Subject: AC servo motor for our packaging machines

Hello,

We build packaging machines and want a small AC servo motor made under contract, with our label on it. It turns feed rollers and cam discs through short, quick moves. We need 20,000 a year.

Our drive supplies up to 480 V AC, 2.2 A continuously and 8.8 A at peak. From that we need 0.8 N m at stall, 2.7 N m at peak and 450 W at 6,000 rpm, with 9,000 rpm at most. At 2.2 A the torque should stay even within 10% from peak to peak. Rotor inertia may be 0.15 kg cm² at most. No holding brake is needed.

The machine side is fixed: a flange 55 mm square, four M5 socket-head screws on a 63 mm circle, and a collar 40 j6, 2 mm high. The shaft end is 9 k6 x 20 mm, with a 3 x 3 x 12 key and an M3 centre thread. Belts and couplings load it with 190 N across the middle of the shaft end and 38 N along it, either way. It should run 15,000 hours at 6,000 rpm like that.

Behind the mounting face we have 170 mm. Round the body there is room on one side only: 75 mm from the shaft axis there, not counting our cable plugs, and 32 mm on the other three. Mass may be 1.7 kg at most, because some motors ride on moving arms.

Our cables end in M23 plugs, 8-pole for power and 12-pole for feedback. The drive reads absolute position over many turns, with 128 sine/cosine periods a turn, and a PTC chain for winding temperature on a touch-safe input. Our frame has its own M4 earth lead.

The halls are dusty but dry, up to 40 °C: IP50 is enough. Motors may be stored at -25 °C. Shaft and connectors must arrive protected.

Regards,
Head of machine design

The designer's answer:

**What the numbers ask for**

Stall torque over stall current is 0.8 / 2.2 = 0.36 N m/A. At 6,000 rpm, 450 W is 0.72 N m. The matching voltage is about 22 V per 1,000 rpm, or 198 V at 9,000 rpm, well inside the supply.

The shaft load acts 10 mm ahead of the mounting face. With bearing centres 6.5 and 100.6 mm behind it, the front bearing carries 190 x 110.6 / 94.1 = 223 N and the rear one 33 N.

**A thin rotor rather than a wide one**

The stator is 49 mm outside, 24 mm in the bore and 44 mm long. A 30 mm bore would gain lever but leave less room for copper, so the stack could hardly be shorter. At the same length the inertia of core and magnets grows with the fourth power of the diameter, and the rotor's total goes from 0.12 to about 0.23 kg cm², which is over the limit.

The rotor has six poles. Loaf-shaped N42UH magnets, 10 mm wide and 2.5 mm thick, sit on hexagonal steel packs under a 0.25 mm glass band, with 0.35 mm of running clearance. At 9,000 rpm each magnet pulls outward with 0.0035 kg x 0.0100 m x 942² = 31 N, which is little for band and bond.

The magnets lie in two rows 3° apart. A ripple of 36 periods a turn then keeps cos(36 x 1.5°) = 0.59 of its size, and one of 54 periods keeps 0.16. The basic one of 18 periods keeps 0.89, so the magnets' loaf shape and the closed slots have to hold that one down. One sheet serves both rows, because the second pack is turned over on the key.

**Coils that slip on from outside**

A distributed winding would span a sixth of the circumference, about 18 mm at each coil end, and its heads would cross. Nine teeth with a coil each need about 12 mm and no crossings.

If the stator were one sheet, a winding needle would need a lane through slots only 4.4 mm wide at their floor. So I split it. Wound PA6-GF30 bobbins slip from outside onto a star of teeth, and the star goes into a yoke ring. A 0.5 mm web closes each slot's floor and holds the teeth together. Saturated at 2 T it leaks 2 T x 0.5 mm x 44 mm = 0.044 mWb, which I accept.

Each coil has 70 turns of 0.425 mm wire, three coils in series to a phase. The torque then needs 0.36 / (3/√2 x 3 x 210 x 0.866) = 0.31 mWb a pole. A magnet facing 0.6 mm of gap gives about 1.0 T over 10 x 43.4 mm, or 0.43 mWb. The rest covers leakage and hot magnets. The teeth, 4.4 mm wide, run at 0.27 mWb / (4.4 x 44 mm²) = 1.4 T.

A phase has 23.7 m of wire and 2.9 ohms, so stall heat is 3 x 2.2² x 2.9 = 42 W with cold copper and 59 W at 120 °C. The current density is 15.5 A/mm², so filled epoxy joins the coils to the housing, from its front wall to over the connection board.

**Holding a steel stator in aluminium**

The three castings weigh about 0.45 kg in A380. In zinc they would weigh about 1.1 kg and take the motor past 1.7 kg.

The yoke is 0.04 mm larger than its 49 mm seat, and the housing is shrunk on at 130 °C. The fit fades with heat: 10 x 10⁻⁶ x 49 x 80 K is 0.04 mm. A 2.5 mm pin in a notch of the yoke therefore takes the torque with the potting, and 2.7 N m puts about 110 N on it.

**Bearings and shaft**

A 6001 bearing in front locates the shaft between shoulders and circlips. Behind, a 6000 slides in its seat, since aluminium outgrows steel by about 0.08 mm over the span in an 80 K rise. Two nested wave washers push it forward with 50 N. Less 5 N for the shim's steps and 3.5 N for that growth, 41.5 N hold the rotor on the front circlip against the 38 N thrust. The rest holds its 0.25 kg only up to 14 m/s², so the moving arms' acceleration must be asked for.

With thrust pulling forward, the front bearing sees 223 N across and 88 N along. At its C3 clearance that is equivalent to 0.46 x 223 + 1.63 x 88 = 246 N. At a catalogue capacity of 5.4 kN this gives (5,400 / 246)³ = 10,600 million turns, or 29,400 hours at 6,000 rpm. If the press fit and a warm inner ring use up the extra clearance, 0.56 x 223 + 1.88 x 88 = 290 N still gives about 17,900 hours. That sets the depth of the wave washers' seat. They are 3.2 mm high when free and stand 2.05 mm high in it; squeezed to 1.5 mm they would push with 74 N, and only 13,000 hours would be left.

The shaft is 42CrMo4. Its most heavily bent section is the grinding relief at the mounting face, 8.7 mm across: 1,900 N mm / 65 mm³ = 29 MPa, or about 90 MPa with a threefold notch, where the turning steel bears some 400 MPa. The 12 mm key has 9 mm of straight flank, and at peak torque it presses the customer's hub with 600 N / (9 x 1.2 mm²) = 56 MPa.

**Where the connectors go**

On the rear face, the 39.5 mm power socket would take the motor to 194 mm. One behind the other on top, the second 25.4 mm base would take it to about 180 mm. Side by side on the roomy side they are 54.6 mm wide, inside the flange's width.

They stand on the rear housing, over the encoder. This is a bought 36 mm optical multiturn unit, drawn into the shaft by a 1:3 taper and an M3 screw. A spring plate keeps its body from turning.

**Leads that let the rear come off**

Phase and PTC leads run down through tapered ports, forward beside the encoder, through sleeved slots in the bearing wall and half a turn round the bearing's hub to keyed plugs. That half turn is slack: unwound, it lets the rear housing stand 45 mm off while the plugs go in. A glass-epoxy tube keeps the slack off the shaft.

The PTC has a plug of its own and no contact with the board's copper, since its input is touch-safe. A guard over the encoder shuts in the encoder's own plug. The earth lead ends on a tag inside, and an M4 screw on the flange's edge takes the frame's lead.

**How each piece is made**

At 20,000 a year the housings and cover are die-cast, then turned where they fit; draft shapes their outsides. The sheets are stamped from strip with bonding varnish and baked into packs, 88 each of star, yoke and rotor. The shaft is turned, milled and ground. Balancing rings are turned from brass. Bobbins, plug guard and the LDPE shipping caps are injection moulded. The connection board is etched FR4, and the separators between the coils are die-cut PET film. Bearings, encoder, sockets, magnets, seals and screws are bought.

**Order of assembly, and service**

The 28 mm front bearing cannot pass the 24 mm stator bore. So the stator is shrunk in and potted first, then the bearing goes in from the front, and the rotor is drawn in from behind on an arbor that runs in it. The plugs, rear housing, encoder, guard and cover follow.

For service, four screws and two pry notches open the cover, and the encoder comes out to the rear. The stator cannot be replaced.

**Check against the brief**

- Stall, peak and rated torque at the given currents: to be tested. I estimate 0.82 N m hot at 2.2 A and 2.8 N m at 8.8 A, which is a thin margin.
- 9,000 rpm: voltage and rotor stress allow it; to be tested.
- Evenness within 10%: to be tested; estimate 6.5% at 2.2 A, rising to about 15% at peak current.
- Inertia: met. Magnets 44, core 31, shaft 23, rings 10 and the rest about 10 g cm² make 0.12 of the 0.15 kg cm² allowed.
- Bearing life of 15,000 hours: to be tested. I calculate 17,900 to 29,400 hours, depending on the clearance left in the running bearing, and 16,700 if the preload is also 5 N high. Grease life is estimated at 24,000 hours.
- Length: met, 154.5 of 170 mm.
- Side room: met, 67.7 of 75 mm on the connector side and 28.2 of 32 mm elsewhere, both over the shipping caps.
- Mass: met, 1.5 kg specified where 1.7 kg is allowed; the pieces add up to about 1.33 kg.
- Flange, shaft, connectors, encoder signals and earth: met as given, with 40 j6, 9 k6 x 20, 8 and 12 pins, 128 periods and M4.
- 480 V and touch-safe PTC: the finished motor's insulation is to be tested.
- Buyer's label: its 64 x 28 mm plate is drawn, its print isn't yet.
- IP50: O-rings close the castings' joints and the sockets' seats, and the shaft has only the bearing's own seals; to be tested.
- 40 °C halls: to be tested. The plugs on the stator are rated to 125 °C and may reach about 120 °C when the PTC trips. Whether the winding stays below the PTC's 130 °C at stall has to be worked out.
- Storage at -25 °C: not shown. The shrink fit's mean hoop stress rises to 0.062 / 49 x 71,000 = 90 MPa, and I estimate the corner recesses at just under the 160 MPa that A380 bears. The stator pin's hole is the weakest spot: its edge sees about three times the mean, or 270 MPa. Before release the fit must be eased or the wall round the hole thickened, and the stress calculated again.
- Shipping protection: met, with three caps.

One point stays open for the fitter. The rear housing fills the corners behind the mounting screws, so they need a short or slanted key. The buyer must say whether the machines leave room for one; if not, those corners must be redrawn.

design.py (build123d, millimetres) builds the pieces and their assembly, and ends with product, the parts list, where each made piece names the folder of its shop programs. Its other words: bodies: what moves as one, the first standing still; joins: how the copies of a body hold; joints: a tree, each at 0 in the pose drawn; loose: taken away before the rest moves; flexible: thin and springy; cables: drawn only; order: each copy with the way it comes from, and how far; show: about six seconds of the product at work; stands: false if it is held, hung or bolted down; mounted: what a wall, door or bench holds; in_place: wound, tied or threaded where it sits; yearly: how many are made in a year; spec: the ratings, loads, sizes and flows of such a product; drives: what moves each axis; tools: tool points with their payload; tolerances: datums, sizes and fits that matter, by piece. Part 1 of 3:

FILE: design.py
"""Brushless servo motor: 55 mm frame, two stacks, no brake, straight M23 sockets, with its shipping caps."""

import functools
import math

from build123d import *


# The motor's pieces are drawn about their own z, which points to the rear; their y is up, and their x is the side of the power socket.
# A name that ends in _AT is a depth behind the mounting face.

# ---- Mounting face: flange 55, collar 40 j6, four holes for M5 on a circle of 63
LENGTH = 154.5
FLANGE, FLANGE_T, FLANGE_R = 55, 8.5, 2
COLLAR_D, COLLAR_H = 40, 2
MOUNT_CIRCLE, MOUNT_D = 63, 5.5
MOUNT_PITCH = MOUNT_CIRCLE / math.sqrt(2)
AXIS_HIGH = FLANGE / 2
LEAD_IN = 0.5  # chamfer of seats, spigots and shaft ends
CAST_R = 0.8  # inside corners of the castings
PITCH = {2.5: 0.45, 3: 0.5, 4: 0.7}
M3_CLEAR, M3_SINK = 3.4, 6

# ---- Housing
HOUSING_L, HOUSING_DRAFT = 109.5, 0.5
TUBE_W, TUBE_EDGE_R = 53.8, 1.5
RECESS_R, EAR_ROOT_R, EAR_EDGE_R = 4.5, 0.5, 0.8  # the head of an ISO 4762 M5, 8.5 across, seats flat on each ear
PAD_W, PAD_FROM, PAD_TO, PAD_H, PAD_NOSE_R, PAD_TAIL_R = 14, 0.8, 30, 0.3, 6, 1.5
SIGN_AT, SIGN_D, SIGN_LINE, SIGN_H, SIGN_STEP, SIGN_STEM, SIGN_BARS = 22, 12.4, 0.6, 0.2, 1.5, 5, (9, 6.4, 3.8)
EARTH_AT, EARTH_SPOT_D, EARTH_THREAD = 5.2, 9.5, 8.5
CORE_D, CORE_DRAFT, FRONT_WALL = 48.4, 0.6, 3.5  # the cast hollow
HUB_D, HUB_TO, HUB_BORE, HUB_DRAFT = 34, 13, 22, 3  # round the front bearing
ENTRY_D, ENTRY_CONE = 49.2, 1  # the bore behind the stator's seat, which the stator passes freely
CLOCK_AT, CLOCK_L, CLOCK_TIP, CLOCK_FLOOR = 66, 3, 23.65, 23.5  # a pin from below, in a notch of the yoke, clocks the stator
EARTH_RIB_W, EARTH_RIB_TO = 8.6, 10  # takes the earth screw and keys the potting
DOWEL_SPOT, DOWEL_D, DOWEL_L, DOWEL_FIT, DOWEL_PLAY, DOWEL_HOLE_L = (14, -23.5), 2.5, 8, 0.02, 0.1, 5  # clocks the rear housing
TIE_X, TIE_Y, TIE_L, TIE_THREAD = 23.1, 14.2, 45, 9.5  # the screws that hold the rear housing

# ---- Bearings 6001 and 6000 with their circlips (DIN 471, 472) and wave washer
FRONT_BORE, FRONT_OD, REAR_BORE, REAR_OD, BEARING_W = 12, 28, 10, 26, 8
RACE_T, RACE_GAP, RACE_EDGE, BALL_D, BALL_PLAY = 2.55, 0.3, 0.3, 4.76, 0.03
FRONT_BEARING_AT, REAR_BEARING_AT = 2.5, 96.6
SLIDING_FIT = 0.01  # H6: the rear outer ring follows the shaft as it warms
BORE_CLIP_T, BORE_CLIP_GROOVE, BORE_CLIP_SLOT, BORE_CLIP_B, BORE_CLIP_LUG, BORE_CLIP_HOLE, BORE_CLIP_GAP = 1.2, 29.4, 1.3, 2.9, 4.8, 2, 5.4
SHAFT_CLIP_T, SHAFT_CLIP_GROOVE, SHAFT_CLIP_SLOT, SHAFT_CLIP_B, SHAFT_CLIP_LUG, SHAFT_CLIP_HOLE, SHAFT_CLIP_GAP = 1, 11.5, 1.1, 1.8, 3.3, 1.7, 3.3
WAVE_OD, WAVE_ID, WAVE_T, WAVE_HIGH, WAVES = 25.6, 21.4, 0.3, 2.05, 2  # nested, each 3.2 high when free: together 50 N, above the rated thrust of 38 N but light enough for the front bearing's life
SHIM_OD, SHIM_ID, SHIM_T = 25.9, 19, 0.5  # DIN 988: keeps the wave washers off the aluminium; chosen in steps of 0.1, it sets the preload within 5 N
SHIM_AT = REAR_BEARING_AT + BEARING_W + WAVE_HIGH + (WAVES - 1) * WAVE_T
BORE_GROOVE_AT, SHAFT_GROOVE_AT = FRONT_BEARING_AT - BORE_CLIP_T, FRONT_BEARING_AT - SHAFT_CLIP_T  # each circlip bears on this wall, and the bearing on the circlip

# ---- Stator: a star of nine teeth in a yoke ring
STATOR_D, STATOR_BORE, STACK_L, STACK_AT = 49, 24, 44, 24
SHEET, VARNISH = 0.5, 0.004  # the steel mill coats the strip with bonding varnish, which its thickness includes
STRIP = f"strip {SHEET} mm, M400-50A to EN 10106, with {VARNISH} mm of epoxy bonding varnish (backlack) on each side"
BONDING = "stacked on an arbor, clamped with 2 MPa and baked for 30 minutes at 190 C"
SHEETS = round(STACK_L / SHEET)
STACK_MID, STACK_TO = STACK_AT + STACK_L / 2, STACK_AT + STACK_L
SHRINK_FIT, STAR_FIT = 0.04, 0.02  # on the diameter: yoke in housing, star in yoke; a carbide lamination die holds 0.01
TEETH, FIRST_TOOTH, TOOTH_W = 9, -50, 4.4
TOOTH_PITCH = 360 / TEETH
YOKE_FLAT, TOOTH_TIP = 21, 21.7  # from the axis, along a tooth
TOOTH_PLAY, PUNCH_R = 0.05, 0.3
BRIDGE, ROOT_R = 0.5, 1  # a thin web across the whole floor of each slot joins the teeth and saturates evenly
CHEEK_FROM, BOBBIN_WALL, BOBBIN_END, BOBBIN_R, BOBBIN_L, INNER_CHEEK_L, BOBBIN_DRAFT = 12.6, 0.9, 1.55, 1.5, 56, 52, 0.5
BOBBIN_PLAY, CHEEK_PLAY, CHEEK_GAP, END_PLAY = 0.1, 0.1, 0.5, 0.3  # to the star, to the yoke, between neighbours; the window's extra length at each end
BOBBIN_AT = STACK_MID + END_PLAY  # the tooth stands on the front end of its window
RAIL_TO, RAIL_W, RAIL_FROM, RAIL_TOP, POST_W, POST_TOP = 23, 10, 25.4, 29.4, 1.6, 31  # the terminal rail and the post under the board; heights from the bobbin's middle
TERMINAL_OUT, TERMINAL_SIDE, TERMINAL_D, TERMINAL_L, TERMINAL_DEEP, TERMINAL_FIT, TERMINAL_POINT, TERMINAL_HOLE = 21.5, 3.5, 1, 7.5, 3, 0.01, 0.35, 1.4
COIL_GAP, WIRE_D, WRAPS = 0.7, 0.47, 3  # 70 turns of 0.425 copper, 0.47 over the enamel; the bobbin holds 72 in layers
TAPE_T, TAPE_L, TAPE_INNER_LAP, TAPE_OUTER_LAP = 0.06, 50, 1.4, 2.4  # it laps round both cheeks: 3 mm of creepage from copper to iron
SEPARATOR_T, SEPARATOR_FROM, SEPARATOR_TO, SEPARATOR_L, SEPARATOR_R = 0.25, 12.6, 22.2, 52, 0.8
SENSED, SENSOR_ON, SENSOR_L, SENSOR_W, SENSOR_T = (2, 4, 6), 16.4, 8, 3.6, 2.6  # a sleeved PTC bead lies on the rear head of one coil of each phase
BOARD_OD, BOARD_ID, BOARD_T, LEAD_HOLE, BOARD_NOTCH_W, BOARD_NOTCH_TO, BOARD_NOTCH_R = 48, 26, 1.6, 1.1, 4, 16, 1
BOARD_AT = BOBBIN_AT + POST_TOP
POTTING_TO, MANDREL_STEP, MANDREL_DRAFT, RESIN_SHRINK = 82.5, 0.05, 1, 0.02
LEAD_GUARD_D, LEAD_GUARD_GAP = 25, 0.8  # a tube keeps the leads off the shaft; its gap to the rear bearing is less than the thinnest lead
LEAD_GUARD_L = REAR_BEARING_AT - LEAD_GUARD_GAP - STACK_TO

# ---- Plugs on the stator: ways, pitch, width, thickness, length and the height of their sockets
STATOR_PLUG, SENSOR_PLUG = (3, 3.96, 10.8, 3.6, 10.5, 8.5), (2, 2, 4.8, 2.8, 8, 8)
STATOR_PLUG_OUT, SENSOR_PLUG_OUT = 16.6, 15
SHROUD_WALL, SHROUD_FLOOR, SHROUD_PLAY, SHROUD_KEY, CONTACT_D, CONTACT_L, CONTACT_TAIL = 0.8, 2.5, 0.1, 0.8, 0.9, 4, 2.4
DETENT, DETENT_W, DETENT_L, DETENT_UP = 0.4, 1, 1.6, 3

# ---- Rotor: six poles in two rows, each on a pack of its own
POLES, ROWS, AIR_GAP, BAND_T = 6, 2, 0.35, 0.25
SKEW = 3  # degrees between the rows: the poles stand half of it off the key's notch, and the second pack is turned over
PACK_L, PACK_SHEETS = STACK_L / ROWS, SHEETS // ROWS
BAND_D = STATOR_BORE - 2 * AIR_GAP
MAGNET_D, MAGNET_W, MAGNET_L = BAND_D - 2 * BAND_T, 10, 21.7
ROTOR_FLATS, ROTOR_BORE, ROTOR_PLAY = 17.8, 13, 0.03  # the packs slide on over a key and are bonded
CORE_SEAT_D = ROTOR_BORE - ROTOR_PLAY
CORE_KEY_L, CORE_NOTCH_W, CORE_NOTCH_TO = 36, 3.03, 7.9
RING_D, RING_T, RING_EDGE, RING_FIT = 21.8, 3, 0.3, 0.035  # brass loses 0.012 of its fit at 120 C
RING_BORE = CORE_SEAT_D - RING_FIT

# ---- Shaft: end 9 k6 x 20 with a key DIN 6885 A 3 x 3 x 12 and a centre thread M3 x 9
SHAFT_D, SHAFT_L, CENTRE_THREAD, CENTRE_SINK = 9, 20, 9, 5.3
KEY_W, KEY_L, KEY_DEEP, KEY_EDGE = 3, 12, 1.8, 0.2
KEYWAY_W = KEY_W - 0.02  # P9
END_FIT, JOURNAL_FIT = 0.005, 0.004  # k6 and k5; the bearings have C3 clearance
RELIEF_W, RELIEF_DEEP = 0.9, 0.15  # the grinding wheel runs out at each shoulder
SHAFT_COLLAR_D, SHAFT_NECK_D, SHAFT_NECK_AT, SHAFT_END_AT = 15, 12.5, 72, 107
CONE_D, CONE_L, CONE_TAPER, CONE_THREAD = 6.4, 5.4, 1 / 3, 7  # seat of the encoder's shaft
SHAFT_TURN = -12

# ---- Rear housing
REAR_L, REAR_W, REAR_R, REAR_DRAFT = 40, 54, 1.8, 0.8
RUN_OUT = ((26, 0.3), (32, 6.6), (39, 10))  # radius and depth of the sweep in which the corner recesses end
RUN_OUT_R, RUN_OUT_ROOT_R = 1, 1.2
SPIGOT_L, SPIGOT_PLAY, SPIGOT_LAND = 5, 0.03, 1.5
CORD, GROOVE_W, GROOVE_DEEP = 1.5, 2, 1.2  # O-rings squeezed by a fifth
HOUSING_SEAL, COVER_SEAL = 46.5, 43  # their bores
NOSE_D, NOSE_L, NOSE_BORE = 31, 14.5, 19  # round the rear bearing
ROOM_D, ROOM_DRAFT, ROOM_FLOOR, MOUTH_D, MOUTH_L = 44.8, 1.5, 0.5, 45.4, 3.7  # the encoder's room
ROOF_HIGH, ROOF_DRAFT = 19.6, 0.8  # its flat roof keeps the socket screws' holes blind
SLOT_OUT, SLOT_R, SLOT_DRAFT = 18.7, 1.4, 4.2  # ways for the leads and their plugs through the bearing wall
POWER_WAY, SENSOR_WAY = (45, 13.4, 5.3), (125, 8, 4.5)  # their angle, length and width
LINER_L, LINER_T, LINER_LESS, LINER_AHEAD = 8.5, 0.5, 0.6, 1  # the sleeves in them
PORT_D, PORT_LONGER, PORT_SIDE, PORT_AHEAD, PORT_DEEP, PORT_DRAFT, DISH_D, DISH_DEEP = 11, 3, 11.4, 0.8, 13, 2.7, 19.2, 1.8  # oblong ways up into the sockets, which all plugs pass
BUSH_BORE, BUSH_T, BUSH_L = 9.5, 0.6, 6.2  # the sleeves in them
POCKETS = ((20.4, -21.4, 7.4, 30, 1.8), (19.8, 20.5, 5.6, 30, 1.7))  # cored corners: x, y, diameter, depth, draft
SEAT_HIGH, SEAT_PLAY, SEAT_THREAD = 26.9, 0.2, 4.3
TIE_SINK = 3.3
TAG_OUT, TAG_ANGLE = 19.7, -5  # the earth lead's own screw
FLOOR_AT = HOUSING_L + ROOM_FLOOR
COVER_AT = HOUSING_L + REAR_L

# ---- Encoder cover
COVER_T, COVER_DRAFT, COVER_EDGE_R, SEAM_EDGE = LENGTH - COVER_AT, 2, 0.8, 0.3
COVER_SPIGOT_L, COVER_LAND, COVER_HOLLOW_D, COVER_WALL = 3.5, 0.6, 39, 2.4
COVER_X, COVER_Y, COVER_GRIP, COVER_THREAD = 13.4, 22.9, 2, 7
PRY_W, PRY_H, PRY_DEEP, PRY_DRAFT = 8, 1.2, 2.6, 10  # a notch at each side takes a screwdriver's blade

# ---- Encoder, 36 mm, with a 1:3 tapered shaft; heights from the floor of its room
ENCODER_D, ENCODER_FROM, ENCODER_STEP, ENCODER_TO, ENCODER_NECK_D = 36, 3, 14, 20, 32.6
ENCODER_SHAFT_D, ENCODER_SHAFT_TO, ENCODER_PLAY, CHAMBER_D, CHAMBER_FROM = 8, 21, 0.06, 28, 12
DISC_D, DISC_T, DISC_FROM = 26, 0.6, 18
SPRING_T, SPRING_W, SPRING_RING_D, SPRING_RISE, SPRING_TIP, TAB_OUT, TAB_SLOT, TAB_HOLE, FLUTE_D = 0.3, 9, 20, 15.4, 20.5, 18.4, 5, 2.7, 5.4
ENCODER_BOARD_T, GEAR_CASE_D, GEAR_CASE_H = 1.2, 30, 9
PLUG_ANGLE, JACK_OUT, JACK_W, JACK_T, JACK_H, JACK_WALL, PLUG_H, PLUG_GRIP, PLUG_KEY, PLUG_FIT = 127, 10, 10, 3.6, 6, 0.6, 9.5, 3, 1.5, 0.04
GEAR_CASE_FLAT = 6
GUARD_WALL, GUARD_L, GUARD_DRAFT, GUARD_PLAY, GUARD_WINDOW_W = 1.2, 18.5, 1.2, 0.25, 7.6
PULL_FROM, PULL_TO, PULL_GAP = -11, 5, 0.7  # the rib that the guard is pulled by ends so far from the cover
GUIDE_SIDE, GUIDE_FROM, GUIDE_T = 7, 8.5, 0.9  # two ribs inside it stand against the gear case's flat
BEAD, BEAD_L, BEAD_UP = 0.75, 2.4, 2.6
FINGERS, FINGER_ARC, FINGER_L, SLIT_W = 4, 22, 11.5, 2.2
TAB_ANGLE = -25

# ---- Sockets M23 x 1 on square bases
SOCKET_AT, SOCKET_SIDE = 134, 14.6
BASE, BASE_T, BASE_R, BASE_PITCH, BASE_HOLE = 25.4, 2.4, 2.5, 19.8, 2.7
SOCKET_D, POWER_H, FEEDBACK_H = 23, 39.5, 22.5
POWER_BODY, FEEDBACK_BODY = (27.2, 20.5, 3.4, 1.4), (24.8, 3.8, 2.45, 0.4)  # diameter, height, radius of the flutes and of their blends
SOCKET_BORE, SOCKET_MOUTH_D, SOCKET_MOUTH_L, SOCKET_KEY, SOCKET_SEAL = 16, 19.6, 10, 1.6, 20
INSERT_L, PIN_L, BARREL_L = 6, 7.5, 2.5
POWER_PINS = [(5.2, a, 2) for a in (-75, -25, 25, 75)] + [(5.4, a, 1) for a in (129, 163, 197, 231)]  # radius, angle, diameter
FEEDBACK_PINS = [(5.6, 40 * k, 1) for k in range(9)] + [(2, 60 + 120 * k, 1) for k in range(3)]

# ---- Shipping caps and labels
CAP_D, CAP_H, CAP_CROWN_H, CAP_SKIRT_D, CAP_TOP, CAP_BORE, CAP_DRAFT, CAP_R = 27.2, 19.5, 4.5, 26.4, 1.3, 23.8, 0.6, 0.6
DIMPLE_D, DIMPLE_DEEP = 3, 0.25
CAP_CORE_DRAFT = 1
GRIP_L, CAP_GRIP, CAP_GRIP_UP, SLEEVE_GRIP, SLEEVE_GRIP_UP = 2, 0.3, 11, 0.3, 17.2  # a ring inside each cap grips by so much
SLEEVE_D, SLEEVE_L, SLEEVE_TOP, SLEEVE_BORE, SLEEVE_R = 11.2, 21, 1.6, 9.5, 1.4
CHANNEL_W, CHANNEL_OUT, CHANNEL_L = 3.5, 6, 15.5  # over the key
RIB_L, RIB_D, RIB_ANGLES = 10, 0.7, (-14, 0, 14)
FILM = 0.1
WARNING_D, WARNING_AT = 20.8, 43
PLATE_L, PLATE_W, PLATE_R, PLATE_AT = 64, 28, 1.5, 60  # the rating plate, on a side
EARTH_LABEL_D, EARTH_LABEL_AT, EARTH_LABEL_SIDE = 12.7, 21, 11.1

# ---- Small bought parts
CAP_SCREW = {2.5: (4.5, 2), 3: (5.5, 2.5)}  # ISO 4762: head and key
LOBE_SCREW = {2.5: (4.5, 1.85, 2.4), 4: (7, 3.1, 3.9)}  # ISO 14580: head, its height, recess
WASHER_D, WASHER_BORE, WASHER_T = 9, 4.3, 1  # DIN 6796 M4
LOCK_D, LOCK_BORE, LOCK_T, LOCK_SPLIT = 5.6, 3.4, 1, 0.2  # DIN 7980 M3
TAG_HOLE, TAG_RING, TAG_T, TAG_BEND, TAG_TAIL, TAG_W, TAG_EYE = 3.2, 5.5, 0.3, 4.5, 7.5, 3, 1.4
LEAD_D, LEAD_PITCH, PAIR_D, SENSOR_WIRE_D = 1.4, 1.75, 1.1, 1

# ---- Limits of the close fits, from their nominal diameters
COLLAR_LIMITS, END_LIMITS = (-0.005, 0.011), (0.001, 0.01)  # j6 and k6
FRONT_LIMITS, REAR_LIMITS = (0.001, 0.009), (0.001, 0.007)  # the journals, k5
STATOR_SEAT_LIMITS = (0, 0.02)

UP = (Align.CENTER, Align.CENTER, Align.MIN)
DOWN = (Align.CENTER, Align.CENTER, Align.MAX)
OUTWARD = (Align.MIN, Align.CENTER)


def slope(degrees):
    return math.tan(math.radians(degrees))


def polar(out, degrees, side=0):
    """The point that lies so far out along a ray, and so far to its left."""
    c, s = math.cos(math.radians(degrees)), math.sin(math.radians(degrees))
    return out * c - side * s, out * s + side * c


def corners(x, y):
    return [(x, y), (-x, y), (-x, -y), (x, -y)]


def half_section(points, rounded=(), radius=0):
    """A closed outline of (radius, z), to be revolved about z; the corners listed are rounded."""
    with BuildSketch(Plane.XZ) as outline:
        Polygon(*points, align=None)
        if rounded:
            fillet([outline.vertices().sort_by_distance((*points[k], 0))[0] for k in rounded], radius)
    return outline.sketch


def drill_depth(d, thread):
    """A blind hole is drilled three pitches deeper than its thread."""
    return thread + 3 * PITCH[d]


def tapped(d, thread):
    """The room of a blind tapped hole, from z = 0 downward."""
    core, deep = (d - PITCH[d]) / 2, drill_depth(d, thread)
    with BuildPart() as hole:
        revolve(half_section([(0, 0), (0, -deep - core * slope(20)), (core, -deep), (core, -thread), (d / 2, -thread), (d / 2, 0)]), Axis.Z)
    return hole.part


# ================================================================ Castings

TOP_FACE = Plane((0, FLANGE / 2, 0), x_dir=(0, -slope(HOUSING_DRAFT), 1), z_dir=(0, 1, slope(HOUSING_DRAFT)))  # of the housing
SIDE_FACE = Plane((-TUBE_W / 2, 0, 0), x_dir=(slope(HOUSING_DRAFT), 0, 1), z_dir=(-1, 0, slope(HOUSING_DRAFT)))
EARTH_SEAT = Plane((0, FLANGE / 2, EARTH_AT), x_dir=(1, 0, 0), z_dir=(0, 1, 0))
SEAT_PLANE = Plane((0, SEAT_HIGH, SOCKET_AT - HOUSING_L), x_dir=(1, 0, 0), z_dir=(0, 1, 0))  # of the rear housing; its y points ahead
SEATS = [(SOCKET_SIDE, 0), (-SOCKET_SIDE, 0)]
TABS = [polar(TAB_OUT, TAB_ANGLE), polar(-TAB_OUT, TAB_ANGLE)]
PORT_STEPS = ((DISH_D, 0, SOCKET_SIDE, 0, DISH_DEEP, 3 * PORT_DRAFT), (PORT_D, PORT_LONGER, PORT_SIDE, PORT_AHEAD, PORT_DEEP, PORT_DRAFT))
CLOCK_SEAT = Plane((0, -CLOCK_TIP, CLOCK_AT), z_dir=(0, -1, 0))


def recesses(radius):
    """The four corner recesses, round about the mounting holes and open outward."""
    size = FLANGE / 2
    middle = MOUNT_PITCH / 2 - radius + size / 2
    with BuildSketch() as four:
        with Locations(*corners(middle, middle)):
            RectangleRounded(size, size, radius)
    return four.sketch


def core_radius(depth):
    return CORE_D / 2 - (HOUSING_L - depth) * slope(CORE_DRAFT)


def tube_section(depth):
    less = depth * slope(HOUSING_DRAFT)
    with BuildSketch(Plane.XY.offset(depth)) as section:
        Rectangle(TUBE_W - 2 * less, FLANGE + SEAM_EDGE - 2 * less)
        add(recesses(RECESS_R + less), mode=Mode.SUBTRACT)
        fillet([v for v in section.vertices() if max(abs(v.X), abs(v.Y)) > STATOR_D / 2], TUBE_EDGE_R - less)
    return section.sketch


@functools.cache
def housing_skin():
    """The housing's outside: flange, and a tube with recessed corners that tapers to the rear."""
    with BuildPart() as waist:  # what is left of the flange's square behind it
        loft([tube_section(FLANGE_T), tube_section(HOUSING_L + 1)], ruled=True)
        Box(2 * FLANGE, 2 * FLANGE, FLANGE_T, align=UP)
        fillet(waist.faces().filter_by(Plane.XY).sort_by(Axis.Z)[1].inner_wires()[0].edges(), EAR_ROOT_R)
    with BuildPart() as ears:  # their rear edges are rounded
        with BuildSketch():
            RectangleRounded(FLANGE + EAR_EDGE_R / 10, FLANGE + EAR_EDGE_R / 10, FLANGE_R)
        extrude(amount=FLANGE_T + EAR_EDGE_R / 20, taper=HOUSING_DRAFT)
        fillet(ears.edges().group_by(Axis.Z)[-1], EAR_EDGE_R)
    with BuildPart() as past_ears:
        extrude(recesses(RECESS_R - EAR_ROOT_R), amount=2 * FLANGE_T)
        add(ears.part, mode=Mode.SUBTRACT)
    with BuildPart() as skin:
        with BuildSketch():
            RectangleRounded(FLANGE, FLANGE, FLANGE_R)
        extrude(amount=HOUSING_L, taper=HOUSING_DRAFT)
        add(waist.part, mode=Mode.INTERSECT)
        add(past_ears.part, mode=Mode.SUBTRACT)
        with BuildSketch(TOP_FACE) as pad:  # the earth pad
            with Locations((PAD_FROM, 0)):
                Rectangle(PAD_TO - PAD_FROM, PAD_W, align=OUTWARD)
            fillet(pad.vertices().group_by(Axis.X)[0], PAD_NOSE_R)
            fillet(pad.vertices().group_by(Axis.X)[-1], PAD_TAIL_R)
        extrude(amount=PAD_H, taper=30)
        with BuildSketch(TOP_FACE.offset(PAD_H)):  # the earth sign of IEC 60417, in relief
            with Locations((SIGN_AT, 0)):
                Circle(SIGN_D / 2)
                Circle(SIGN_D / 2 - SIGN_LINE, mode=Mode.SUBTRACT)
            with Locations((SIGN_AT - SIGN_LINE, 0)):
                Rectangle(SIGN_STEM, SIGN_LINE, align=OUTWARD)
                for k, bar in enumerate(SIGN_BARS):
                    with Locations((-k * SIGN_STEP, 0)):
                        Rectangle(SIGN_LINE, bar)
        extrude(amount=SIGN_H)
    return skin.part


@functools.cache
def housing_room():
    """The housing's cast hollow, which runs on round the bearing's hub."""
    root = HUB_D / 2 + (HUB_TO - FRONT_WALL) * slope(HUB_DRAFT)
    with BuildPart() as room:
        revolve(half_section([(0, HUB_TO), (HUB_D / 2, HUB_TO), (root, FRONT_WALL), (core_radius(FRONT_WALL), FRONT_WALL), (core_radius(HOUSING_L + 1), HOUSING_L + 1), (0, HOUSING_L + 1)], (1, 2, 3), 2 * CAST_R), Axis.Z)
        with BuildSketch(Plane.XY.offset(FRONT_WALL - 1)):  # a rib takes the earth screw
            with Locations((0, COLLAR_D / 2)):
                Rectangle(EARTH_RIB_W, STATOR_D - HUB_D)
        extrude(amount=EARTH_RIB_TO - FRONT_WALL + 1, taper=HUB_DRAFT, mode=Mode.SUBTRACT)
    return room.part


def make_housing():
    seat, shoulder = FRONT_OD / 2, FRONT_BEARING_AT + BEARING_W
    with BuildPart() as housing:
        add(housing_skin())
        revolve(half_section([(0, -COLLAR_H), (COLLAR_D / 2 - LEAD_IN, -COLLAR_H), (COLLAR_D / 2, LEAD_IN - COLLAR_H), (COLLAR_D / 2, 0), (0, 0)]), Axis.Z)
        add(housing_room(), mode=Mode.SUBTRACT)
        # seat of the front bearing, with its circlip's groove
        revolve(half_section([(0, -COLLAR_H), (seat + LEAD_IN, -COLLAR_H), (seat, LEAD_IN - COLLAR_H), (seat, shoulder), (HUB_BORE / 2, shoulder), (HUB_BORE / 2, HUB_TO + 1), (0, HUB_TO + 1)]), Axis.Z, mode=Mode.SUBTRACT)
        with Locations((0, 0, BORE_GROOVE_AT)):
            Cylinder(BORE_CLIP_GROOVE / 2, BORE_CLIP_SLOT, align=UP, mode=Mode.SUBTRACT)
        # the stator's seat, down to a shoulder; the wider bore behind it takes the rear housing's spigot
        revolve(half_section([(0, STACK_AT), (STATOR_D / 2, STACK_AT), (STATOR_D / 2, STACK_TO), (ENTRY_D / 2, STACK_TO + ENTRY_CONE),
                              (ENTRY_D / 2, HOUSING_L - 2 * LEAD_IN), (ENTRY_D / 2 + SEAM_EDGE, HOUSING_L), (0, HOUSING_L)]), Axis.Z, mode=Mode.SUBTRACT)
        with Locations(CLOCK_SEAT):
            Cylinder((DOWEL_D - DOWEL_FIT) / 2, 2 * CLOCK_L, align=UP, mode=Mode.SUBTRACT)
        with Locations(*corners(MOUNT_PITCH / 2, MOUNT_PITCH / 2)):
            Cylinder(MOUNT_D / 2, FLANGE_T, align=UP, mode=Mode.SUBTRACT)
        with Locations(*[(x, y, HOUSING_L) for x, y in corners(TIE_X, TIE_Y)]):
            add(tapped(3, TIE_THREAD), mode=Mode.SUBTRACT)
        with Locations((*DOWEL_SPOT, HOUSING_L)):
            Hole((DOWEL_D - DOWEL_FIT) / 2, DOWEL_HOLE_L)
        with Locations(EARTH_SEAT):  # spot-faced to bare metal
            Cylinder(EARTH_SPOT_D / 2, 1, align=UP, mode=Mode.SUBTRACT)
            add(tapped(4, EARTH_THREAD), mode=Mode.SUBTRACT)
    return housing.part


@functools.cache
def rear_skin():
    """The rear housing's outside: a square in which the corner recesses run out."""
    with BuildPart() as scoops:
        with BuildSketch(Plane.XZ):
            with BuildLine():
                ThreePointArc(*RUN_OUT)
                Polyline(RUN_OUT[2], (RUN_OUT[2][0], -SPIGOT_L), (RUN_OUT[0][0], -SPIGOT_L), RUN_OUT[0])
            make_face()
        revolve(axis=Axis.Z)
        extrude(recesses(RECESS_R + HOUSING_L * slope(HOUSING_DRAFT)), amount=REAR_L, both=True, mode=Mode.INTERSECT)
        sweeps = scoops.faces().filter_by(GeomType.PLANE, reverse=True).filter_by(GeomType.CYLINDER, reverse=True)
        fillet([e for e in sweeps.edges() if (e @ 0.5).Z < RUN_OUT[2][1] - 0.1], RUN_OUT_ROOT_R)
    with BuildPart() as skin:
        with BuildSketch(Plane.XY.offset(REAR_L).reverse()):
            RectangleRounded(REAR_W, FLANGE, REAR_R)
        extrude(amount=REAR_L, taper=REAR_DRAFT)
        sides = skin.faces() - skin.faces().filter_by(Plane.XY)
        add(scoops.part, mode=Mode.SUBTRACT)
        fillet([e for e in skin.edges() if 0.1 < (e @ 0.5).Z < RUN_OUT[2][1] and min(side.distance_to(e @ 0.5) for side in sides) < 0.01], RUN_OUT_R)
    return skin.part


@functools.cache
def rear_nose():
    """The hub of the rear bearing, which reaches into the housing."""
    root = NOSE_D / 2 + (NOSE_L - SPIGOT_L) * slope(COVER_DRAFT)
    with BuildPart() as nose:
        revolve(half_section([(0, -NOSE_L), (NOSE_D / 2, -NOSE_L), (root, -SPIGOT_L), (ROOM_D / 2, -SPIGOT_L), (ROOM_D / 2, 0), (0, 0)], (2,), CAST_R), Axis.Z)
    return nose.part


@functools.cache
def rear_room():
    """What is cored from behind: the encoder's room and the four corners."""
    floor = ROOM_D / 2 - (REAR_L - ROOM_FLOOR) * slope(ROOM_DRAFT)
    with BuildPart() as room:
        revolve(half_section([(0, ROOM_FLOOR), (floor, ROOM_FLOOR), (ROOM_D / 2, REAR_L), (0, REAR_L)]), Axis.Z)
        split(bisect_by=Plane((0, ROOF_HIGH, REAR_L), z_dir=(0, -1, slope(ROOF_DRAFT))))
        fillet(room.edges().group_by(Axis.Z)[0], CAST_R)
        for x, y, d, deep, draft in POCKETS:
            with Locations((x, y, REAR_L), (-x, y, REAR_L)):
                Cone(d / 2 - deep * slope(draft), d / 2, deep, align=DOWN)
    return room.part


@functools.cache
def rear_slots():
    with BuildPart() as slots:
        with BuildSketch(Plane.XY.offset(-SPIGOT_L - CAST_R)):
            for angle, length, width in (POWER_WAY, SENSOR_WAY):
                with Locations(polar(SLOT_OUT, angle)):
                    RectangleRounded(length, width, SLOT_R, rotation=angle + 90)
        extrude(amount=SPIGOT_L + ROOM_FLOOR + 2 * CAST_R, taper=SLOT_DRAFT)
    return slots.part


@functools.cache
def rear_ports():
    """Under each socket a dish gathers the leads, and a hole takes them down into the room."""
    with BuildPart() as ports:
        for d, longer, side, ahead, deep, draft in PORT_STEPS:
            mouth = d + 2 * slope(draft)
            with BuildSketch(SEAT_PLANE.offset(1).reverse()):
                with Locations((side, -ahead), (-side, -ahead)):
                    if longer:
                        SlotOverall(mouth + longer, mouth, rotation=90)
                    else:
                        Circle(mouth / 2)
            extrude(amount=deep + 1, taper=draft)
    return ports.part


def spigot(bore, length, land):
    """Half section of a spigot for that bore, from z = 0 downward, with an O-ring's groove behind the land."""
    r, floor = (bore - SPIGOT_PLAY) / 2, bore / 2 - GROOVE_DEEP
    return half_section([(0, -length), (r - LEAD_IN, -length), (r, LEAD_IN - length), (r, -land - GROOVE_W), (floor, -land - GROOVE_W), (floor, -land), (r, -land), (r, 0), (0, 0)])


def make_rear_housing():
    seat, floor = (REAR_OD + SLIDING_FIT) / 2, SHIM_AT + SHIM_T - HOUSING_L
    with BuildPart() as rear:
        add(rear_skin())
        revolve(spigot(ENTRY_D, SPIGOT_L, SPIGOT_LAND), Axis.Z)
        add(rear_nose())
        for hollow in (rear_room(), rear_slots(), rear_ports()):
            add(hollow, mode=Mode.SUBTRACT)
        # seat of the rear bearing and its wave washers
        revolve(half_section([(0, -NOSE_L), (seat + LEAD_IN, -NOSE_L), (seat, LEAD_IN - NOSE_L), (seat, floor), (NOSE_BORE / 2, floor), (NOSE_BORE / 2, ROOM_FLOOR + 1), (0, ROOM_FLOOR + 1)]), Axis.Z, mode=Mode.SUBTRACT)
        # register of the cover
        revolve(half_section([(0, REAR_L - MOUTH_L), (MOUTH_D / 2, REAR_L - MOUTH_L), (MOUTH_D / 2, REAR_L - LEAD_IN), (MOUTH_D / 2 + SEAM_EDGE, REAR_L), (0, REAR_L)]), Axis.Z, mode=Mode.SUBTRACT)
        with BuildSketch(SEAT_PLANE):  # the sockets' seats, open to the sides, with a ridge between them
            with Locations((SOCKET_SIDE + BASE_R, 0), (-SOCKET_SIDE - BASE_R, 0)):
                RectangleRounded(BASE + 2 * (SEAT_PLAY + BASE_R), BASE + 2 * SEAT_PLAY, BASE_R + SEAT_PLAY)
        extrude(amount=BASE_T, mode=Mode.SUBTRACT)
        with Locations(SEAT_PLANE):
            with Locations(*SEATS):
                with GridLocations(BASE_PITCH, BASE_PITCH, 2, 2):
                    add(tapped(2.5, SEAT_THREAD), mode=Mode.SUBTRACT)
        with Locations(*[(x, y, REAR_L) for x, y in corners(TIE_X, TIE_Y)]):
            CounterBoreHole(M3_CLEAR / 2, M3_SINK / 2, TIE_SINK, REAR_L)
        with Locations(*[(x, y, REAR_L) for x, y in corners(COVER_X, COVER_Y)]):
            add(tapped(3, COVER_THREAD), mode=Mode.SUBTRACT)
        with Locations(DOWEL_SPOT):
            Cylinder((DOWEL_D + DOWEL_PLAY) / 2, DOWEL_HOLE_L, align=UP, mode=Mode.SUBTRACT)
        for d, spots in ((2.5, TABS), (3, [polar(TAG_OUT, TAG_ANGLE)])):  # through the bearing wall
            with Locations(*[(x, y, -SPIGOT_L) for x, y in spots]):
                Cylinder(d / 2, SPIGOT_L + ROOM_FLOOR + CAST_R, align=UP, mode=Mode.SUBTRACT)
    return rear.part


@functools.cache
def cover_skin():
    with BuildPart() as skin:
        with BuildSketch():
            RectangleRounded(REAR_W, FLANGE, REAR_R)
        extrude(amount=COVER_T, taper=COVER_DRAFT)
        fillet(skin.edges().group_by(Axis.Z)[-1], COVER_EDGE_R)
    return skin.part


def cover_room():
    top, mouth = COVER_T - COVER_WALL, -COVER_SPIGOT_L - 1
    return half_section([(0, mouth), (COVER_HOLLOW_D / 2, mouth), (COVER_HOLLOW_D / 2 - (top - mouth) * slope(2 * COVER_DRAFT), top), (0, top)], (2,), 2 * CAST_R)


def pry_notches():
    with BuildPart() as notches:
        for z in (-1, PRY_H):
            less = z * slope(PRY_DRAFT)
            with BuildSketch(Plane.XY.offset(z)):
                with Locations((REAR_W / 2, 0)):
                    RectangleRounded(2 * (PRY_DEEP - less), PRY_W - 2 * less, 1.5 * CAST_R - less)
        loft(ruled=True)
        mirror(about=Plane.YZ)
    return notches.part


def make_encoder_cover():
    with BuildPart() as cover:
        add(cover_skin())
        revolve(spigot(MOUTH_D, COVER_SPIGOT_L, COVER_LAND), Axis.Z)
        revolve(cover_room(), Axis.Z, mode=Mode.SUBTRACT)
        add(pry_notches(), mode=Mode.SUBTRACT)
        with Locations(*[(x, y, COVER_T) for x, y in corners(COVER_X, COVER_Y)]):
            CounterBoreHole(M3_CLEAR / 2, M3_SINK / 2, COVER_T - COVER_GRIP, COVER_T)
    return cover.part


# ================================================================ Stator

WEDGE = slope(TOOTH_PITCH / 2)  # half the width of a tooth's sector, for each millimetre from the axis
SLOT_FLOOR = STATOR_BORE / 2 + BRIDGE
COIL_FROM, COIL_TO, CHEEK_TO = CHEEK_FROM + BOBBIN_WALL, YOKE_FLAT - CHEEK_PLAY - BOBBIN_WALL, YOKE_FLAT - CHEEK_PLAY
WAIST_W, WAIST_L = TOOTH_W + 2 * (BOBBIN_PLAY + BOBBIN_WALL), STACK_L + 2 * BOBBIN_END  # of the bobbin, under the wire
WINDOW_FROM = CHEEK_FROM - 1
TOOTH_ANGLES = [FIRST_TOOTH + k * TOOTH_PITCH for k in range(TEETH)]  # U, V, W in turn
SLOT_ANGLES = [a + TOOTH_PITCH / 2 for a in TOOTH_ANGLES]
TERMINALS = [(TERMINAL_OUT, -TERMINAL_SIDE), (TERMINAL_OUT, TERMINAL_SIDE)]  # start and finish of a coil
STATOR_PLUG_ANGLE, SENSOR_PLUG_ANGLE = TOOTH_ANGLES[-2], SLOT_ANGLES[-1]
STATOR_JACK = Rot(0, 0, STATOR_PLUG_ANGLE) * Pos(STATOR_PLUG_OUT, 0, BOARD_AT + BOARD_T)
SENSOR_JACK = Rot(0, 0, SENSOR_PLUG_ANGLE) * Pos(SENSOR_PLUG_OUT, 0, BOARD_AT + BOARD_T)


def contact_sides(plug):
    ways, pitch = plug[:2]
    return [(k - (ways - 1) / 2) * pitch for k in range(ways)]


LEAD_SPOTS = [polar(STATOR_PLUG_OUT, STATOR_PLUG_ANGLE, side) for side in contact_sides(STATOR_PLUG)]  # U, V, W on the board


def sector_width(out, gap):
    """The width of a tooth's sector so far from the axis, if that gap stays between neighbours."""
    return 2 * out * WEDGE - gap * math.hypot(1, WEDGE)


def slot_floor(side, above=0):
    """The point so far to the side of a tooth's middle that lies on its slot's floor."""
    return (SLOT_FLOOR + above) * math.hypot(1, WEDGE) - side * WEDGE, side


def star_outline():
    """Corners of the star, with their radii."""
    root, tip = slot_floor(TOOTH_W / 2)[0], TOOTH_TIP + STAR_FIT / 2
    return [(*polar(out, tooth, side * TOOTH_W / 2), radius) for tooth in TOOTH_ANGLES for out, side, radius in ((root, -1, ROOT_R), (tip, -1, PUNCH_R), (tip, 1, PUNCH_R), (root, 1, ROOT_R))]


def yoke_window():
    """Corners of the yoke's window: nine flats, each with a notch for a tooth's tip."""
    points = []
    for tooth, slot in zip(TOOTH_ANGLES, SLOT_ANGLES):
        points += [polar(out, tooth, side * (TOOTH_W / 2 + TOOTH_PLAY)) for out, side in ((YOKE_FLAT, -1), (TOOTH_TIP, -1), (TOOTH_TIP, 1), (YOKE_FLAT, 1))]
        points.append(polar(YOKE_FLAT * math.hypot(1, WEDGE), slot))
    return points


def make_star_lamination():
    with BuildPart() as star:
        with BuildSketch() as flat:
            Polygon(*[corner[:2] for corner in star_outline()], align=None)
            fillet([v for v in flat.vertices() if math.hypot(v.X, v.Y) < COIL_FROM], ROOT_R)
            fillet([v for v in flat.vertices() if math.hypot(v.X, v.Y) > COIL_TO], PUNCH_R)
            Circle(STATOR_BORE / 2, mode=Mode.SUBTRACT)
        extrude(amount=SHEET)
    return star.part


def make_yoke_lamination():
    with BuildPart() as yoke:
        with BuildSketch() as flat:
            Circle((STATOR_D + SHRINK_FIT) / 2)
            with Locations((0, -CLOCK_FLOOR)):
                Rectangle(DOWEL_D + DOWEL_PLAY, CLOCK_L, align=(Align.CENTER, Align.MAX), mode=Mode.SUBTRACT)
            fillet([v for v in flat.vertices() if abs(v.X) < DOWEL_D], PUNCH_R)
        extrude(amount=SHEET)
        with BuildSketch() as window:
            Polygon(*yoke_window(), align=None)
            fillet(window.vertices(), PUNCH_R)
        extrude(amount=SHEET, mode=Mode.SUBTRACT)
    return yoke.part


def bobbin_flank(more=0):
    """The edges of the inner and the outer cheek beside the middle of the slot, or the points so much outside them."""
    return [polar(SLOT_FLOOR + BOBBIN_PLAY - more, TOOTH_PITCH / 2, more - CHEEK_GAP / 2), (CHEEK_TO + more, sector_width(CHEEK_TO + more, CHEEK_GAP - 2 * more) / 2)]


def bobbin_sector():
    """The room of one bobbin between star, yoke and neighbours."""
    heel = (CHEEK_FROM, (slot_floor(0, BOBBIN_PLAY)[0] - CHEEK_FROM) / WEDGE)
    half = [heel, *bobbin_flank()]
    with BuildPart() as sector:
        with BuildSketch():
            Polygon(*[(x, -y) for x, y in half], *reversed(half), align=None)
        extrude(amount=BOBBIN_L, both=True)
    return sector.part


@functools.cache
def bobbin_fittings():
    """On the outer cheek: a nose that leads the tooth into the yoke's notch, the terminal rail, and a post that stops on the yoke and carries the board."""
    free, foot, clear = STACK_L / 2 + 2 * END_PLAY, STACK_L / 2 - END_PLAY, TOOTH_TIP + 2 * BOBBIN_PLAY
    with BuildPart() as fittings:
        for z, out, wide in ((-BOBBIN_L / 2 + LEAD_IN, YOKE_FLAT, TOOTH_W / 2), (-free, TOOTH_TIP - CHEEK_PLAY, TOOTH_W - BOBBIN_PLAY)):
            with BuildSketch(Plane.XY.offset(z)):
                with Locations((COIL_TO + LEAD_IN, 0)):
                    Rectangle(out - COIL_TO - LEAD_IN, wide, align=OUTWARD)
        loft(ruled=True)
        with BuildSketch(Plane.XZ):
            Polygon((COIL_TO, RAIL_FROM), (RAIL_TO, RAIL_FROM), (RAIL_TO, RAIL_TOP), (COIL_TO, RAIL_TOP), align=None)
        extrude(amount=RAIL_W / 2, taper=BOBBIN_DRAFT, both=True)
        with BuildSketch(Plane.XZ):
            Polygon((COIL_TO, free), (clear, free), (clear, foot), (RAIL_TO, foot), (RAIL_TO, POST_TOP), (COIL_TO, POST_TOP), align=None)
        extrude(amount=POST_W / 2, taper=BOBBIN_DRAFT, both=True)
    return fittings.part


def make_bobbin():
    """Its tooth points along x. The mould parts at y = 0; one slide draws the window inward, another the terminals' holes."""
    lean = slope(BOBBIN_DRAFT)
    with BuildPart() as bobbin:
        with BuildSketch(Plane.YZ.offset(CHEEK_FROM + BOBBIN_WALL / 2)) as sleeve:
            end = WAIST_L / 2 - WAIST_W / 2 * lean
            Polygon((0, -WAIST_L / 2), (WAIST_W / 2, -end), (WAIST_W / 2, end), (0, WAIST_L / 2), (-WAIST_W / 2, end), (-WAIST_W / 2, -end), align=None)
            fillet([v for v in sleeve.vertices() if abs(v.X) > 1], BOBBIN_R)
        extrude(amount=COIL_TO - CHEEK_FROM)
        for start, stop, length in ((WINDOW_FROM, COIL_FROM, INNER_CHEEK_L), (COIL_TO, CHEEK_TO - RESIN_SHRINK, BOBBIN_L)):
            with BuildSketch(Plane.XZ):
                with Locations((start, 0)):
                    Rectangle(stop - start, length, align=OUTWARD)
            extrude(amount=sector_width(stop, 0) / 2, taper=BOBBIN_DRAFT, both=True)
        add(bobbin_sector(), mode=Mode.INTERSECT)
        add(bobbin_fittings())
        add(bobbin_window(), mode=Mode.SUBTRACT)
        with Locations(*[(x, y, RAIL_TOP) for x, y in TERMINALS]):
            Hole((TERMINAL_D - TERMINAL_FIT) / 2, TERMINAL_DEEP)
    return bobbin.part


def bobbin_window():
    more, mouth = 2 * (CHEEK_TO - WINDOW_FROM) * slope(BOBBIN_DRAFT), CHEEK_FROM + PUNCH_R - WINDOW_FROM
    with BuildPart() as window:
        with BuildSketch(Plane.YZ.offset(WINDOW_FROM)):
            Rectangle(TOOTH_W + 2 * BOBBIN_PLAY + more, STACK_L + 2 * END_PLAY + more)
        extrude(amount=YOKE_FLAT - WINDOW_FROM, taper=BOBBIN_DRAFT)
        with BuildSketch(Plane.YZ.offset(WINDOW_FROM)):  # a lead-in, which clears the tooth's root
            Rectangle(TOOTH_W + 2 * (BOBBIN_PLAY + mouth), STACK_L + 2 * (END_PLAY + mouth))
        extrude(amount=mouth, taper=45)
    return window.part


def make_terminal_pin():
    with BuildPart() as pin:  # it stands on the floor of its hole; the knurl on its foot is left off
        Cylinder(TERMINAL_D / 2, TERMINAL_L, align=UP)
        chamfer(pin.edges().filter_by(GeomType.CIRCLE), TERMINAL_POINT)
    return pin.part


def coil_layers(out):
    return (sector_width(out, COIL_GAP) - WAIST_W) / 2


@functools.cache
def coil_outside():
    """A coil is wound thicker toward the yoke, where its slot is wider. The winder wraps both ends round the terminal pins."""
    rise, level = COIL_TO - 0.6 * WIRE_D, RAIL_TOP + WIRE_D
    with BuildPart() as pack:
        for out in (COIL_FROM, COIL_TO):
            layers = coil_layers(out)
            with BuildSketch(Plane.YZ.offset(out)):
                RectangleRounded(WAIST_W + 2 * layers, WAIST_L + 2 * layers, BOBBIN_R + layers)
        loft(ruled=True)
        for x, y in TERMINALS:
            with BuildLine() as tail:
                FilletPolyline((rise, y, WAIST_L / 2), (rise, y, level), (x, y, level), radius=WIRE_D)
            with BuildSketch(Plane((rise, y, WAIST_L / 2))):
                Circle(WIRE_D / 2)
            sweep(path=tail.line)
            with Locations((x, y, RAIL_TOP + RESIN_SHRINK)):
                Cylinder(TERMINAL_D / 2 + WIRE_D, WRAPS * WIRE_D, align=UP)
    return pack.part


def make_coil():
    with BuildPart() as coil:  # its turns are drawn as one pack
        add(coil_outside())
        with BuildSketch(Plane.YZ.offset(CHEEK_FROM)):
            RectangleRounded(WAIST_W, WAIST_L, BOBBIN_R)
        extrude(amount=YOKE_FLAT - CHEEK_FROM, mode=Mode.SUBTRACT)
        with Locations(*TERMINALS):
            Hole(TERMINAL_D / 2 + RESIN_SHRINK)
    return coil.part


def make_coil_tape():
    """The slot's lining: stuck over one flank of a wound bobbin, and folded round the edges of both cheeks."""
    (_, inner), (_, outer) = bobbin_flank()
    under, over = [[slot_floor(inner - TAPE_INNER_LAP / math.hypot(1, WEDGE), BOBBIN_PLAY - more), *bobbin_flank(more), (CHEEK_TO + more, outer - TAPE_OUTER_LAP)] for more in (0, TAPE_T)]
    with BuildPart() as tape:
        with BuildSketch():
            Polygon(*under, *reversed(over), align=None)
        extrude(amount=TAPE_L / 2, both=True)
    return tape.part


def make_phase_separator():
    with BuildPart() as separator:
        with BuildSketch():
            RectangleRounded(SEPARATOR_TO - SEPARATOR_FROM, SEPARATOR_L, SEPARATOR_R)
        extrude(amount=SEPARATOR_T)
    return separator.part


def make_thermistor():
    """One bead of the triple PTC in its two sleeves, lying on z = 0; a lead leaves at each end."""
    with BuildPart() as bead:
        with BuildSketch(Plane.XZ):
            SlotOverall(SENSOR_W, SENSOR_T, align=(Align.CENTER, Align.MIN))
        extrude(amount=SENSOR_L / 2, both=True)
        chamfer(bead.edges().filter_by(Plane.XZ), LEAD_IN)
    return bead.part


TOOTH_PLACES = [Location((0, 0, BOBBIN_AT), (0, 0, a)) for a in TOOTH_ANGLES]
TERMINAL_PLACES = [place * Pos(x, y, RAIL_TOP - TERMINAL_DEEP) for place in TOOTH_PLACES for x, y in TERMINALS]
SEPARATOR_PLACES = [Rot(0, 0, a) * Location(((SEPARATOR_FROM + SEPARATOR_TO) / 2, SEPARATOR_T / 2, BOBBIN_AT), (90, 0, 0)) for a in SLOT_ANGLES]
ON_COIL_HEAD = Location((SENSOR_ON, 0, WAIST_L / 2 + coil_layers(SENSOR_ON)), (0, -TOOTH_PITCH / 2, 0))
SENSOR_PLACES = [TOOTH_PLACES[k] * ON_COIL_HEAD for k in SENSED]


def make_connection_board():
    with BuildPart() as board:
        with BuildSketch():
            Circle(BOARD_OD / 2)
            Circle(BOARD_ID / 2, mode=Mode.SUBTRACT)
            with PolarLocations(0, TEETH, FIRST_TOOTH):
                with Locations(*TERMINALS):
                    Circle(TERMINAL_HOLE / 2, mode=Mode.SUBTRACT)
            with Locations(*LEAD_SPOTS):
                Circle(LEAD_HOLE / 2, mode=Mode.SUBTRACT)
            with Locations(Rot(0, 0, SENSOR_PLUG_ANGLE)):  # the PTC's leads pass in a notch, 5.5 from the nearest pad
                RectangleRounded(BOARD_NOTCH_TO, BOARD_NOTCH_W, BOARD_NOTCH_R, align=OUTWARD, mode=Mode.SUBTRACT)
        extrude(amount=BOARD_T)
    return board.part


def keyed_section(plug, play, z):
    """The section of a stator's plug: two corners are cut off, so that it goes in one way only."""
    wide, thick = plug[2:4]
    with BuildSketch(Plane.XY.offset(z)) as section:
        Rectangle(thick + play, wide + play)
        chamfer(section.vertices().group_by(Axis.X)[-1], SHROUD_KEY)
    return section.sketch


def shroud_block(plug):
    _, _, wide, thick, _, high = plug
    with BuildPart() as block:
        Box(thick + SHROUD_PLAY + 2 * SHROUD_WALL, wide + SHROUD_PLAY + 2 * SHROUD_WALL, high, align=UP)
    return block.part

def shrouded_socket(plug, tail):
    _, _, wide, _, _, high = plug
    with BuildPart() as socket:
        add(shroud_block(plug))
        extrude(keyed_section(plug, SHROUD_PLAY, SHROUD_FLOOR), amount=high, mode=Mode.SUBTRACT)
        chamfer(socket.faces().sort_by(Axis.Z)[-1].inner_wires()[0].edges(), LEAD_IN)
        with Locations((0, 0, SHROUD_FLOOR + DETENT_UP)):  # windows for the plug's detents
            Box(DETENT_W + 2 * SHROUD_PLAY, 2 * wide, DETENT_L, mode=Mode.SUBTRACT)
        with Locations(*[(0, side, -tail) for side in contact_sides(plug)]):
            Cylinder(CONTACT_D / 2, tail + SHROUD_FLOOR + CONTACT_L, align=UP)
    return socket.part


def crimp_plug(plug):
    _, _, wide, _, length, _ = plug
    crest = SHROUD_FLOOR + DETENT_UP
    with BuildPart() as body:
        extrude(keyed_section(plug, 0, SHROUD_FLOOR), amount=length)
        with BuildSketch(Plane.YZ):
            Polygon((wide / 2, crest - DETENT_L / 2), (wide / 2 + DETENT, crest + DETENT), (wide / 2, crest + DETENT_L / 2), align=None)
        detent = extrude(amount=DETENT_W / 2, both=True, mode=Mode.PRIVATE)
        with PolarLocations(0, 2):
            add(detent)
        with Locations(*[(0, side, SHROUD_FLOOR) for side in contact_sides(plug)]):
            Cylinder(CONTACT_D / 2, CONTACT_L + LEAD_IN, align=UP, mode=Mode.SUBTRACT)
    return body.part


def make_stator_socket():
    return shrouded_socket(STATOR_PLUG, CONTACT_TAIL)


def make_stator_plug():
    return crimp_plug(STATOR_PLUG)


def make_sensor_socket():
    """Crimped on the PTC's own leads and stuck on the board over its notch: it meets none of the board's copper."""
    return shrouded_socket(SENSOR_PLUG, 0)


def make_sensor_plug():
    return crimp_plug(SENSOR_PLUG)


def make_lead_guard():
    """It stands on the star's web inside the bobbins, is potted in, and ends in the mouth of the rear bearing's hub."""
    with BuildPart() as tube:
        Cylinder(LEAD_GUARD_D / 2, LEAD_GUARD_L, align=UP)
        Hole(STATOR_BORE / 2)
    return tube.part


def mandrel():
    """It goes in and out through the lead guard, which it centres, and only narrows toward the front, where its shoulder seals on the hub and its nose centres in the hub's bore."""
    r = STATOR_BORE / 2 - MANDREL_STEP
    return half_section([(0, HUB_TO), (r - (STACK_AT - HUB_TO) * slope(MANDREL_DRAFT), HUB_TO), (r, STACK_AT), (r, POTTING_TO), (0, POTTING_TO)])


def make_potting():
    """Poured flange down, under vacuum, round the mandrel: it fills the housing from its front wall, through the slots, to over the board."""
    separator, thermistor, board = make_phase_separator(), make_thermistor(), make_connection_board()
    with BuildPart() as resin:  # its films between the turns and round cheeks and tapes are left off
        add(housing_room())
        split(bisect_by=Plane.XY.offset(STACK_AT), keep=Keep.BOTTOM)
        revolve(half_section([(0, STACK_TO), (STATOR_D / 2, STACK_TO), (ENTRY_D / 2, STACK_TO + ENTRY_CONE), (ENTRY_D / 2, POTTING_TO), (0, POTTING_TO)]), Axis.Z)
        revolve(mandrel(), Axis.Z, mode=Mode.SUBTRACT)
        with Locations((0, 0, STACK_TO)):
            Cylinder((LEAD_GUARD_D + RESIN_SHRINK) / 2, LEAD_GUARD_L, align=UP, mode=Mode.SUBTRACT)
        with BuildSketch(Plane.XY.offset(STACK_AT)):
            with PolarLocations(SEPARATOR_FROM, TEETH, SLOT_ANGLES[0]):
                Rectangle(SEPARATOR_TO - SEPARATOR_FROM - CHEEK_GAP, COIL_GAP - RESIN_SHRINK, align=OUTWARD)
        extrude(amount=STACK_L)
        with BuildSketch(Plane.XY.offset(BOBBIN_AT)):  # the tapes
            with PolarLocations(SEPARATOR_FROM, TEETH, SLOT_ANGLES[0]):
                Rectangle(SEPARATOR_TO - SEPARATOR_FROM, CHEEK_GAP, align=OUTWARD)
        extrude(amount=TAPE_L / 2, both=True, mode=Mode.SUBTRACT)
        for start, sides, stop, length in ((SLOT_FLOOR, 2 * TEETH, COIL_FROM, INNER_CHEEK_L), (COIL_TO, TEETH, YOKE_FLAT, BOBBIN_L)):  # the cheeks
            with BuildSketch(Plane.XY.offset(BOBBIN_AT)):
                RegularPolygon(stop, TEETH, major_radius=False, rotation=SLOT_ANGLES[0])
                RegularPolygon(start, sides, major_radius=False, rotation=FIRST_TOOTH + 180 / sides, mode=Mode.SUBTRACT)
            extrude(amount=length / 2 + CHEEK_PLAY, both=True, mode=Mode.SUBTRACT)
        for places, inlay in ((TOOTH_PLACES, coil_outside()), (TOOTH_PLACES, Pos(-RESIN_SHRINK, 0) * bobbin_fittings()), (SEPARATOR_PLACES, separator), (SENSOR_PLACES, thermistor),
                              ([Pos(0, 0, BOARD_AT)], board), ([STATOR_JACK], shroud_block(STATOR_PLUG)), ([SENSOR_JACK], shroud_block(SENSOR_PLUG))):
            with Locations(*places):
                add(inlay, mode=Mode.SUBTRACT)
        with Locations(*TERMINAL_PLACES):  # the pins with their solder
            Cylinder(TERMINAL_HOLE / 2, TERMINAL_L, align=UP, mode=Mode.SUBTRACT)
        with Locations(*[(x, y, BOARD_AT + BOARD_T) for x, y in LEAD_SPOTS]):
            Cylinder(LEAD_HOLE / 2, CONTACT_TAIL, align=DOWN, mode=Mode.SUBTRACT)
    return resin.part


# ================================================================ Rotor and bearings

RING_AT = STACK_AT - RING_T
CONE_END_D = CONE_D - CONE_L * CONE_TAPER
SHAFT_STEPS = [  # diameter, from, to
    (SHAFT_D + END_FIT, -SHAFT_L, 0),
    (FRONT_BORE + JOURNAL_FIT, 0, FRONT_BEARING_AT + BEARING_W),
    (SHAFT_COLLAR_D, FRONT_BEARING_AT + BEARING_W, RING_AT),
    (CORE_SEAT_D, RING_AT, SHAFT_NECK_AT),
    (SHAFT_NECK_D, SHAFT_NECK_AT, REAR_BEARING_AT),
    (REAR_BORE + JOURNAL_FIT, REAR_BEARING_AT, SHAFT_END_AT),
]
SHAFT_GROOVES = [  # diameter of the floor, from, to: the circlip's groove, then the reliefs
    (SHAFT_CLIP_GROOVE, SHAFT_GROOVE_AT, SHAFT_GROOVE_AT + SHAFT_CLIP_SLOT),
    *[(d - 2 * RELIEF_DEEP, end - RELIEF_W, end) for d, _, end in SHAFT_STEPS[:2]],
    *[(d - 2 * RELIEF_DEEP, start, start + RELIEF_W) for d, start, _ in SHAFT_STEPS[3::2]],
]
KEY_SEAT = Plane((0, KEY_DEEP - SHAFT_D / 2, -SHAFT_L / 2), x_dir=(0, 0, 1), z_dir=(0, -1, 0))
CORE_KEY_SEAT = Plane((0, KEY_DEEP - CORE_SEAT_D / 2, STACK_MID), x_dir=(0, 0, 1), z_dir=(0, -1, 0))
KEYWAYS = ((KEY_SEAT, KEY_L), (CORE_KEY_SEAT, CORE_KEY_L))


def make_shaft():
    with BuildPart() as shaft:
        for d, start, end in SHAFT_STEPS:
            with Locations((0, 0, start)):
                Cylinder(d / 2, end - start, align=UP)
        rims = shaft.edges().filter_by(GeomType.CIRCLE).group_by(Axis.Z)
        chamfer([rims[k].sort_by(SortBy.RADIUS)[-1] for k in (0, 1, -1)], LEAD_IN)
        with Locations((0, 0, SHAFT_NECK_AT)):  # lead-in of the core's seat
            Cone(CORE_SEAT_D / 2, SHAFT_NECK_D / 2, 2 * LEAD_IN, align=UP)
        for d, start, end in SHAFT_GROOVES:
            revolve(half_section([(d / 2, start), (d / 2 + 1, start), (d / 2 + 1, end), (d / 2, end)]), Axis.Z, mode=Mode.SUBTRACT)
        for seat, length in KEYWAYS:
            with BuildSketch(seat):
                SlotOverall(length, KEYWAY_W)
            extrude(amount=KEY_W, mode=Mode.SUBTRACT)
        with Locations(Plane.XY.offset(-SHAFT_L).reverse()):  # centre hole DIN 332 D, without its short counterbore
            add(tapped(3, CENTRE_THREAD), mode=Mode.SUBTRACT)
            Cone(0, CENTRE_SINK / 2, CENTRE_SINK / 2 / slope(30), align=DOWN, mode=Mode.SUBTRACT)
        with Locations((0, 0, SHAFT_END_AT - CONE_L)):
            Cone(CONE_END_D / 2, CONE_D / 2, CONE_L, align=UP, mode=Mode.SUBTRACT)
            Cylinder(CONE_END_D / 2, LEAD_IN, align=DOWN, mode=Mode.SUBTRACT)
            add(tapped(3, CONE_THREAD), mode=Mode.SUBTRACT)
    return shaft.part
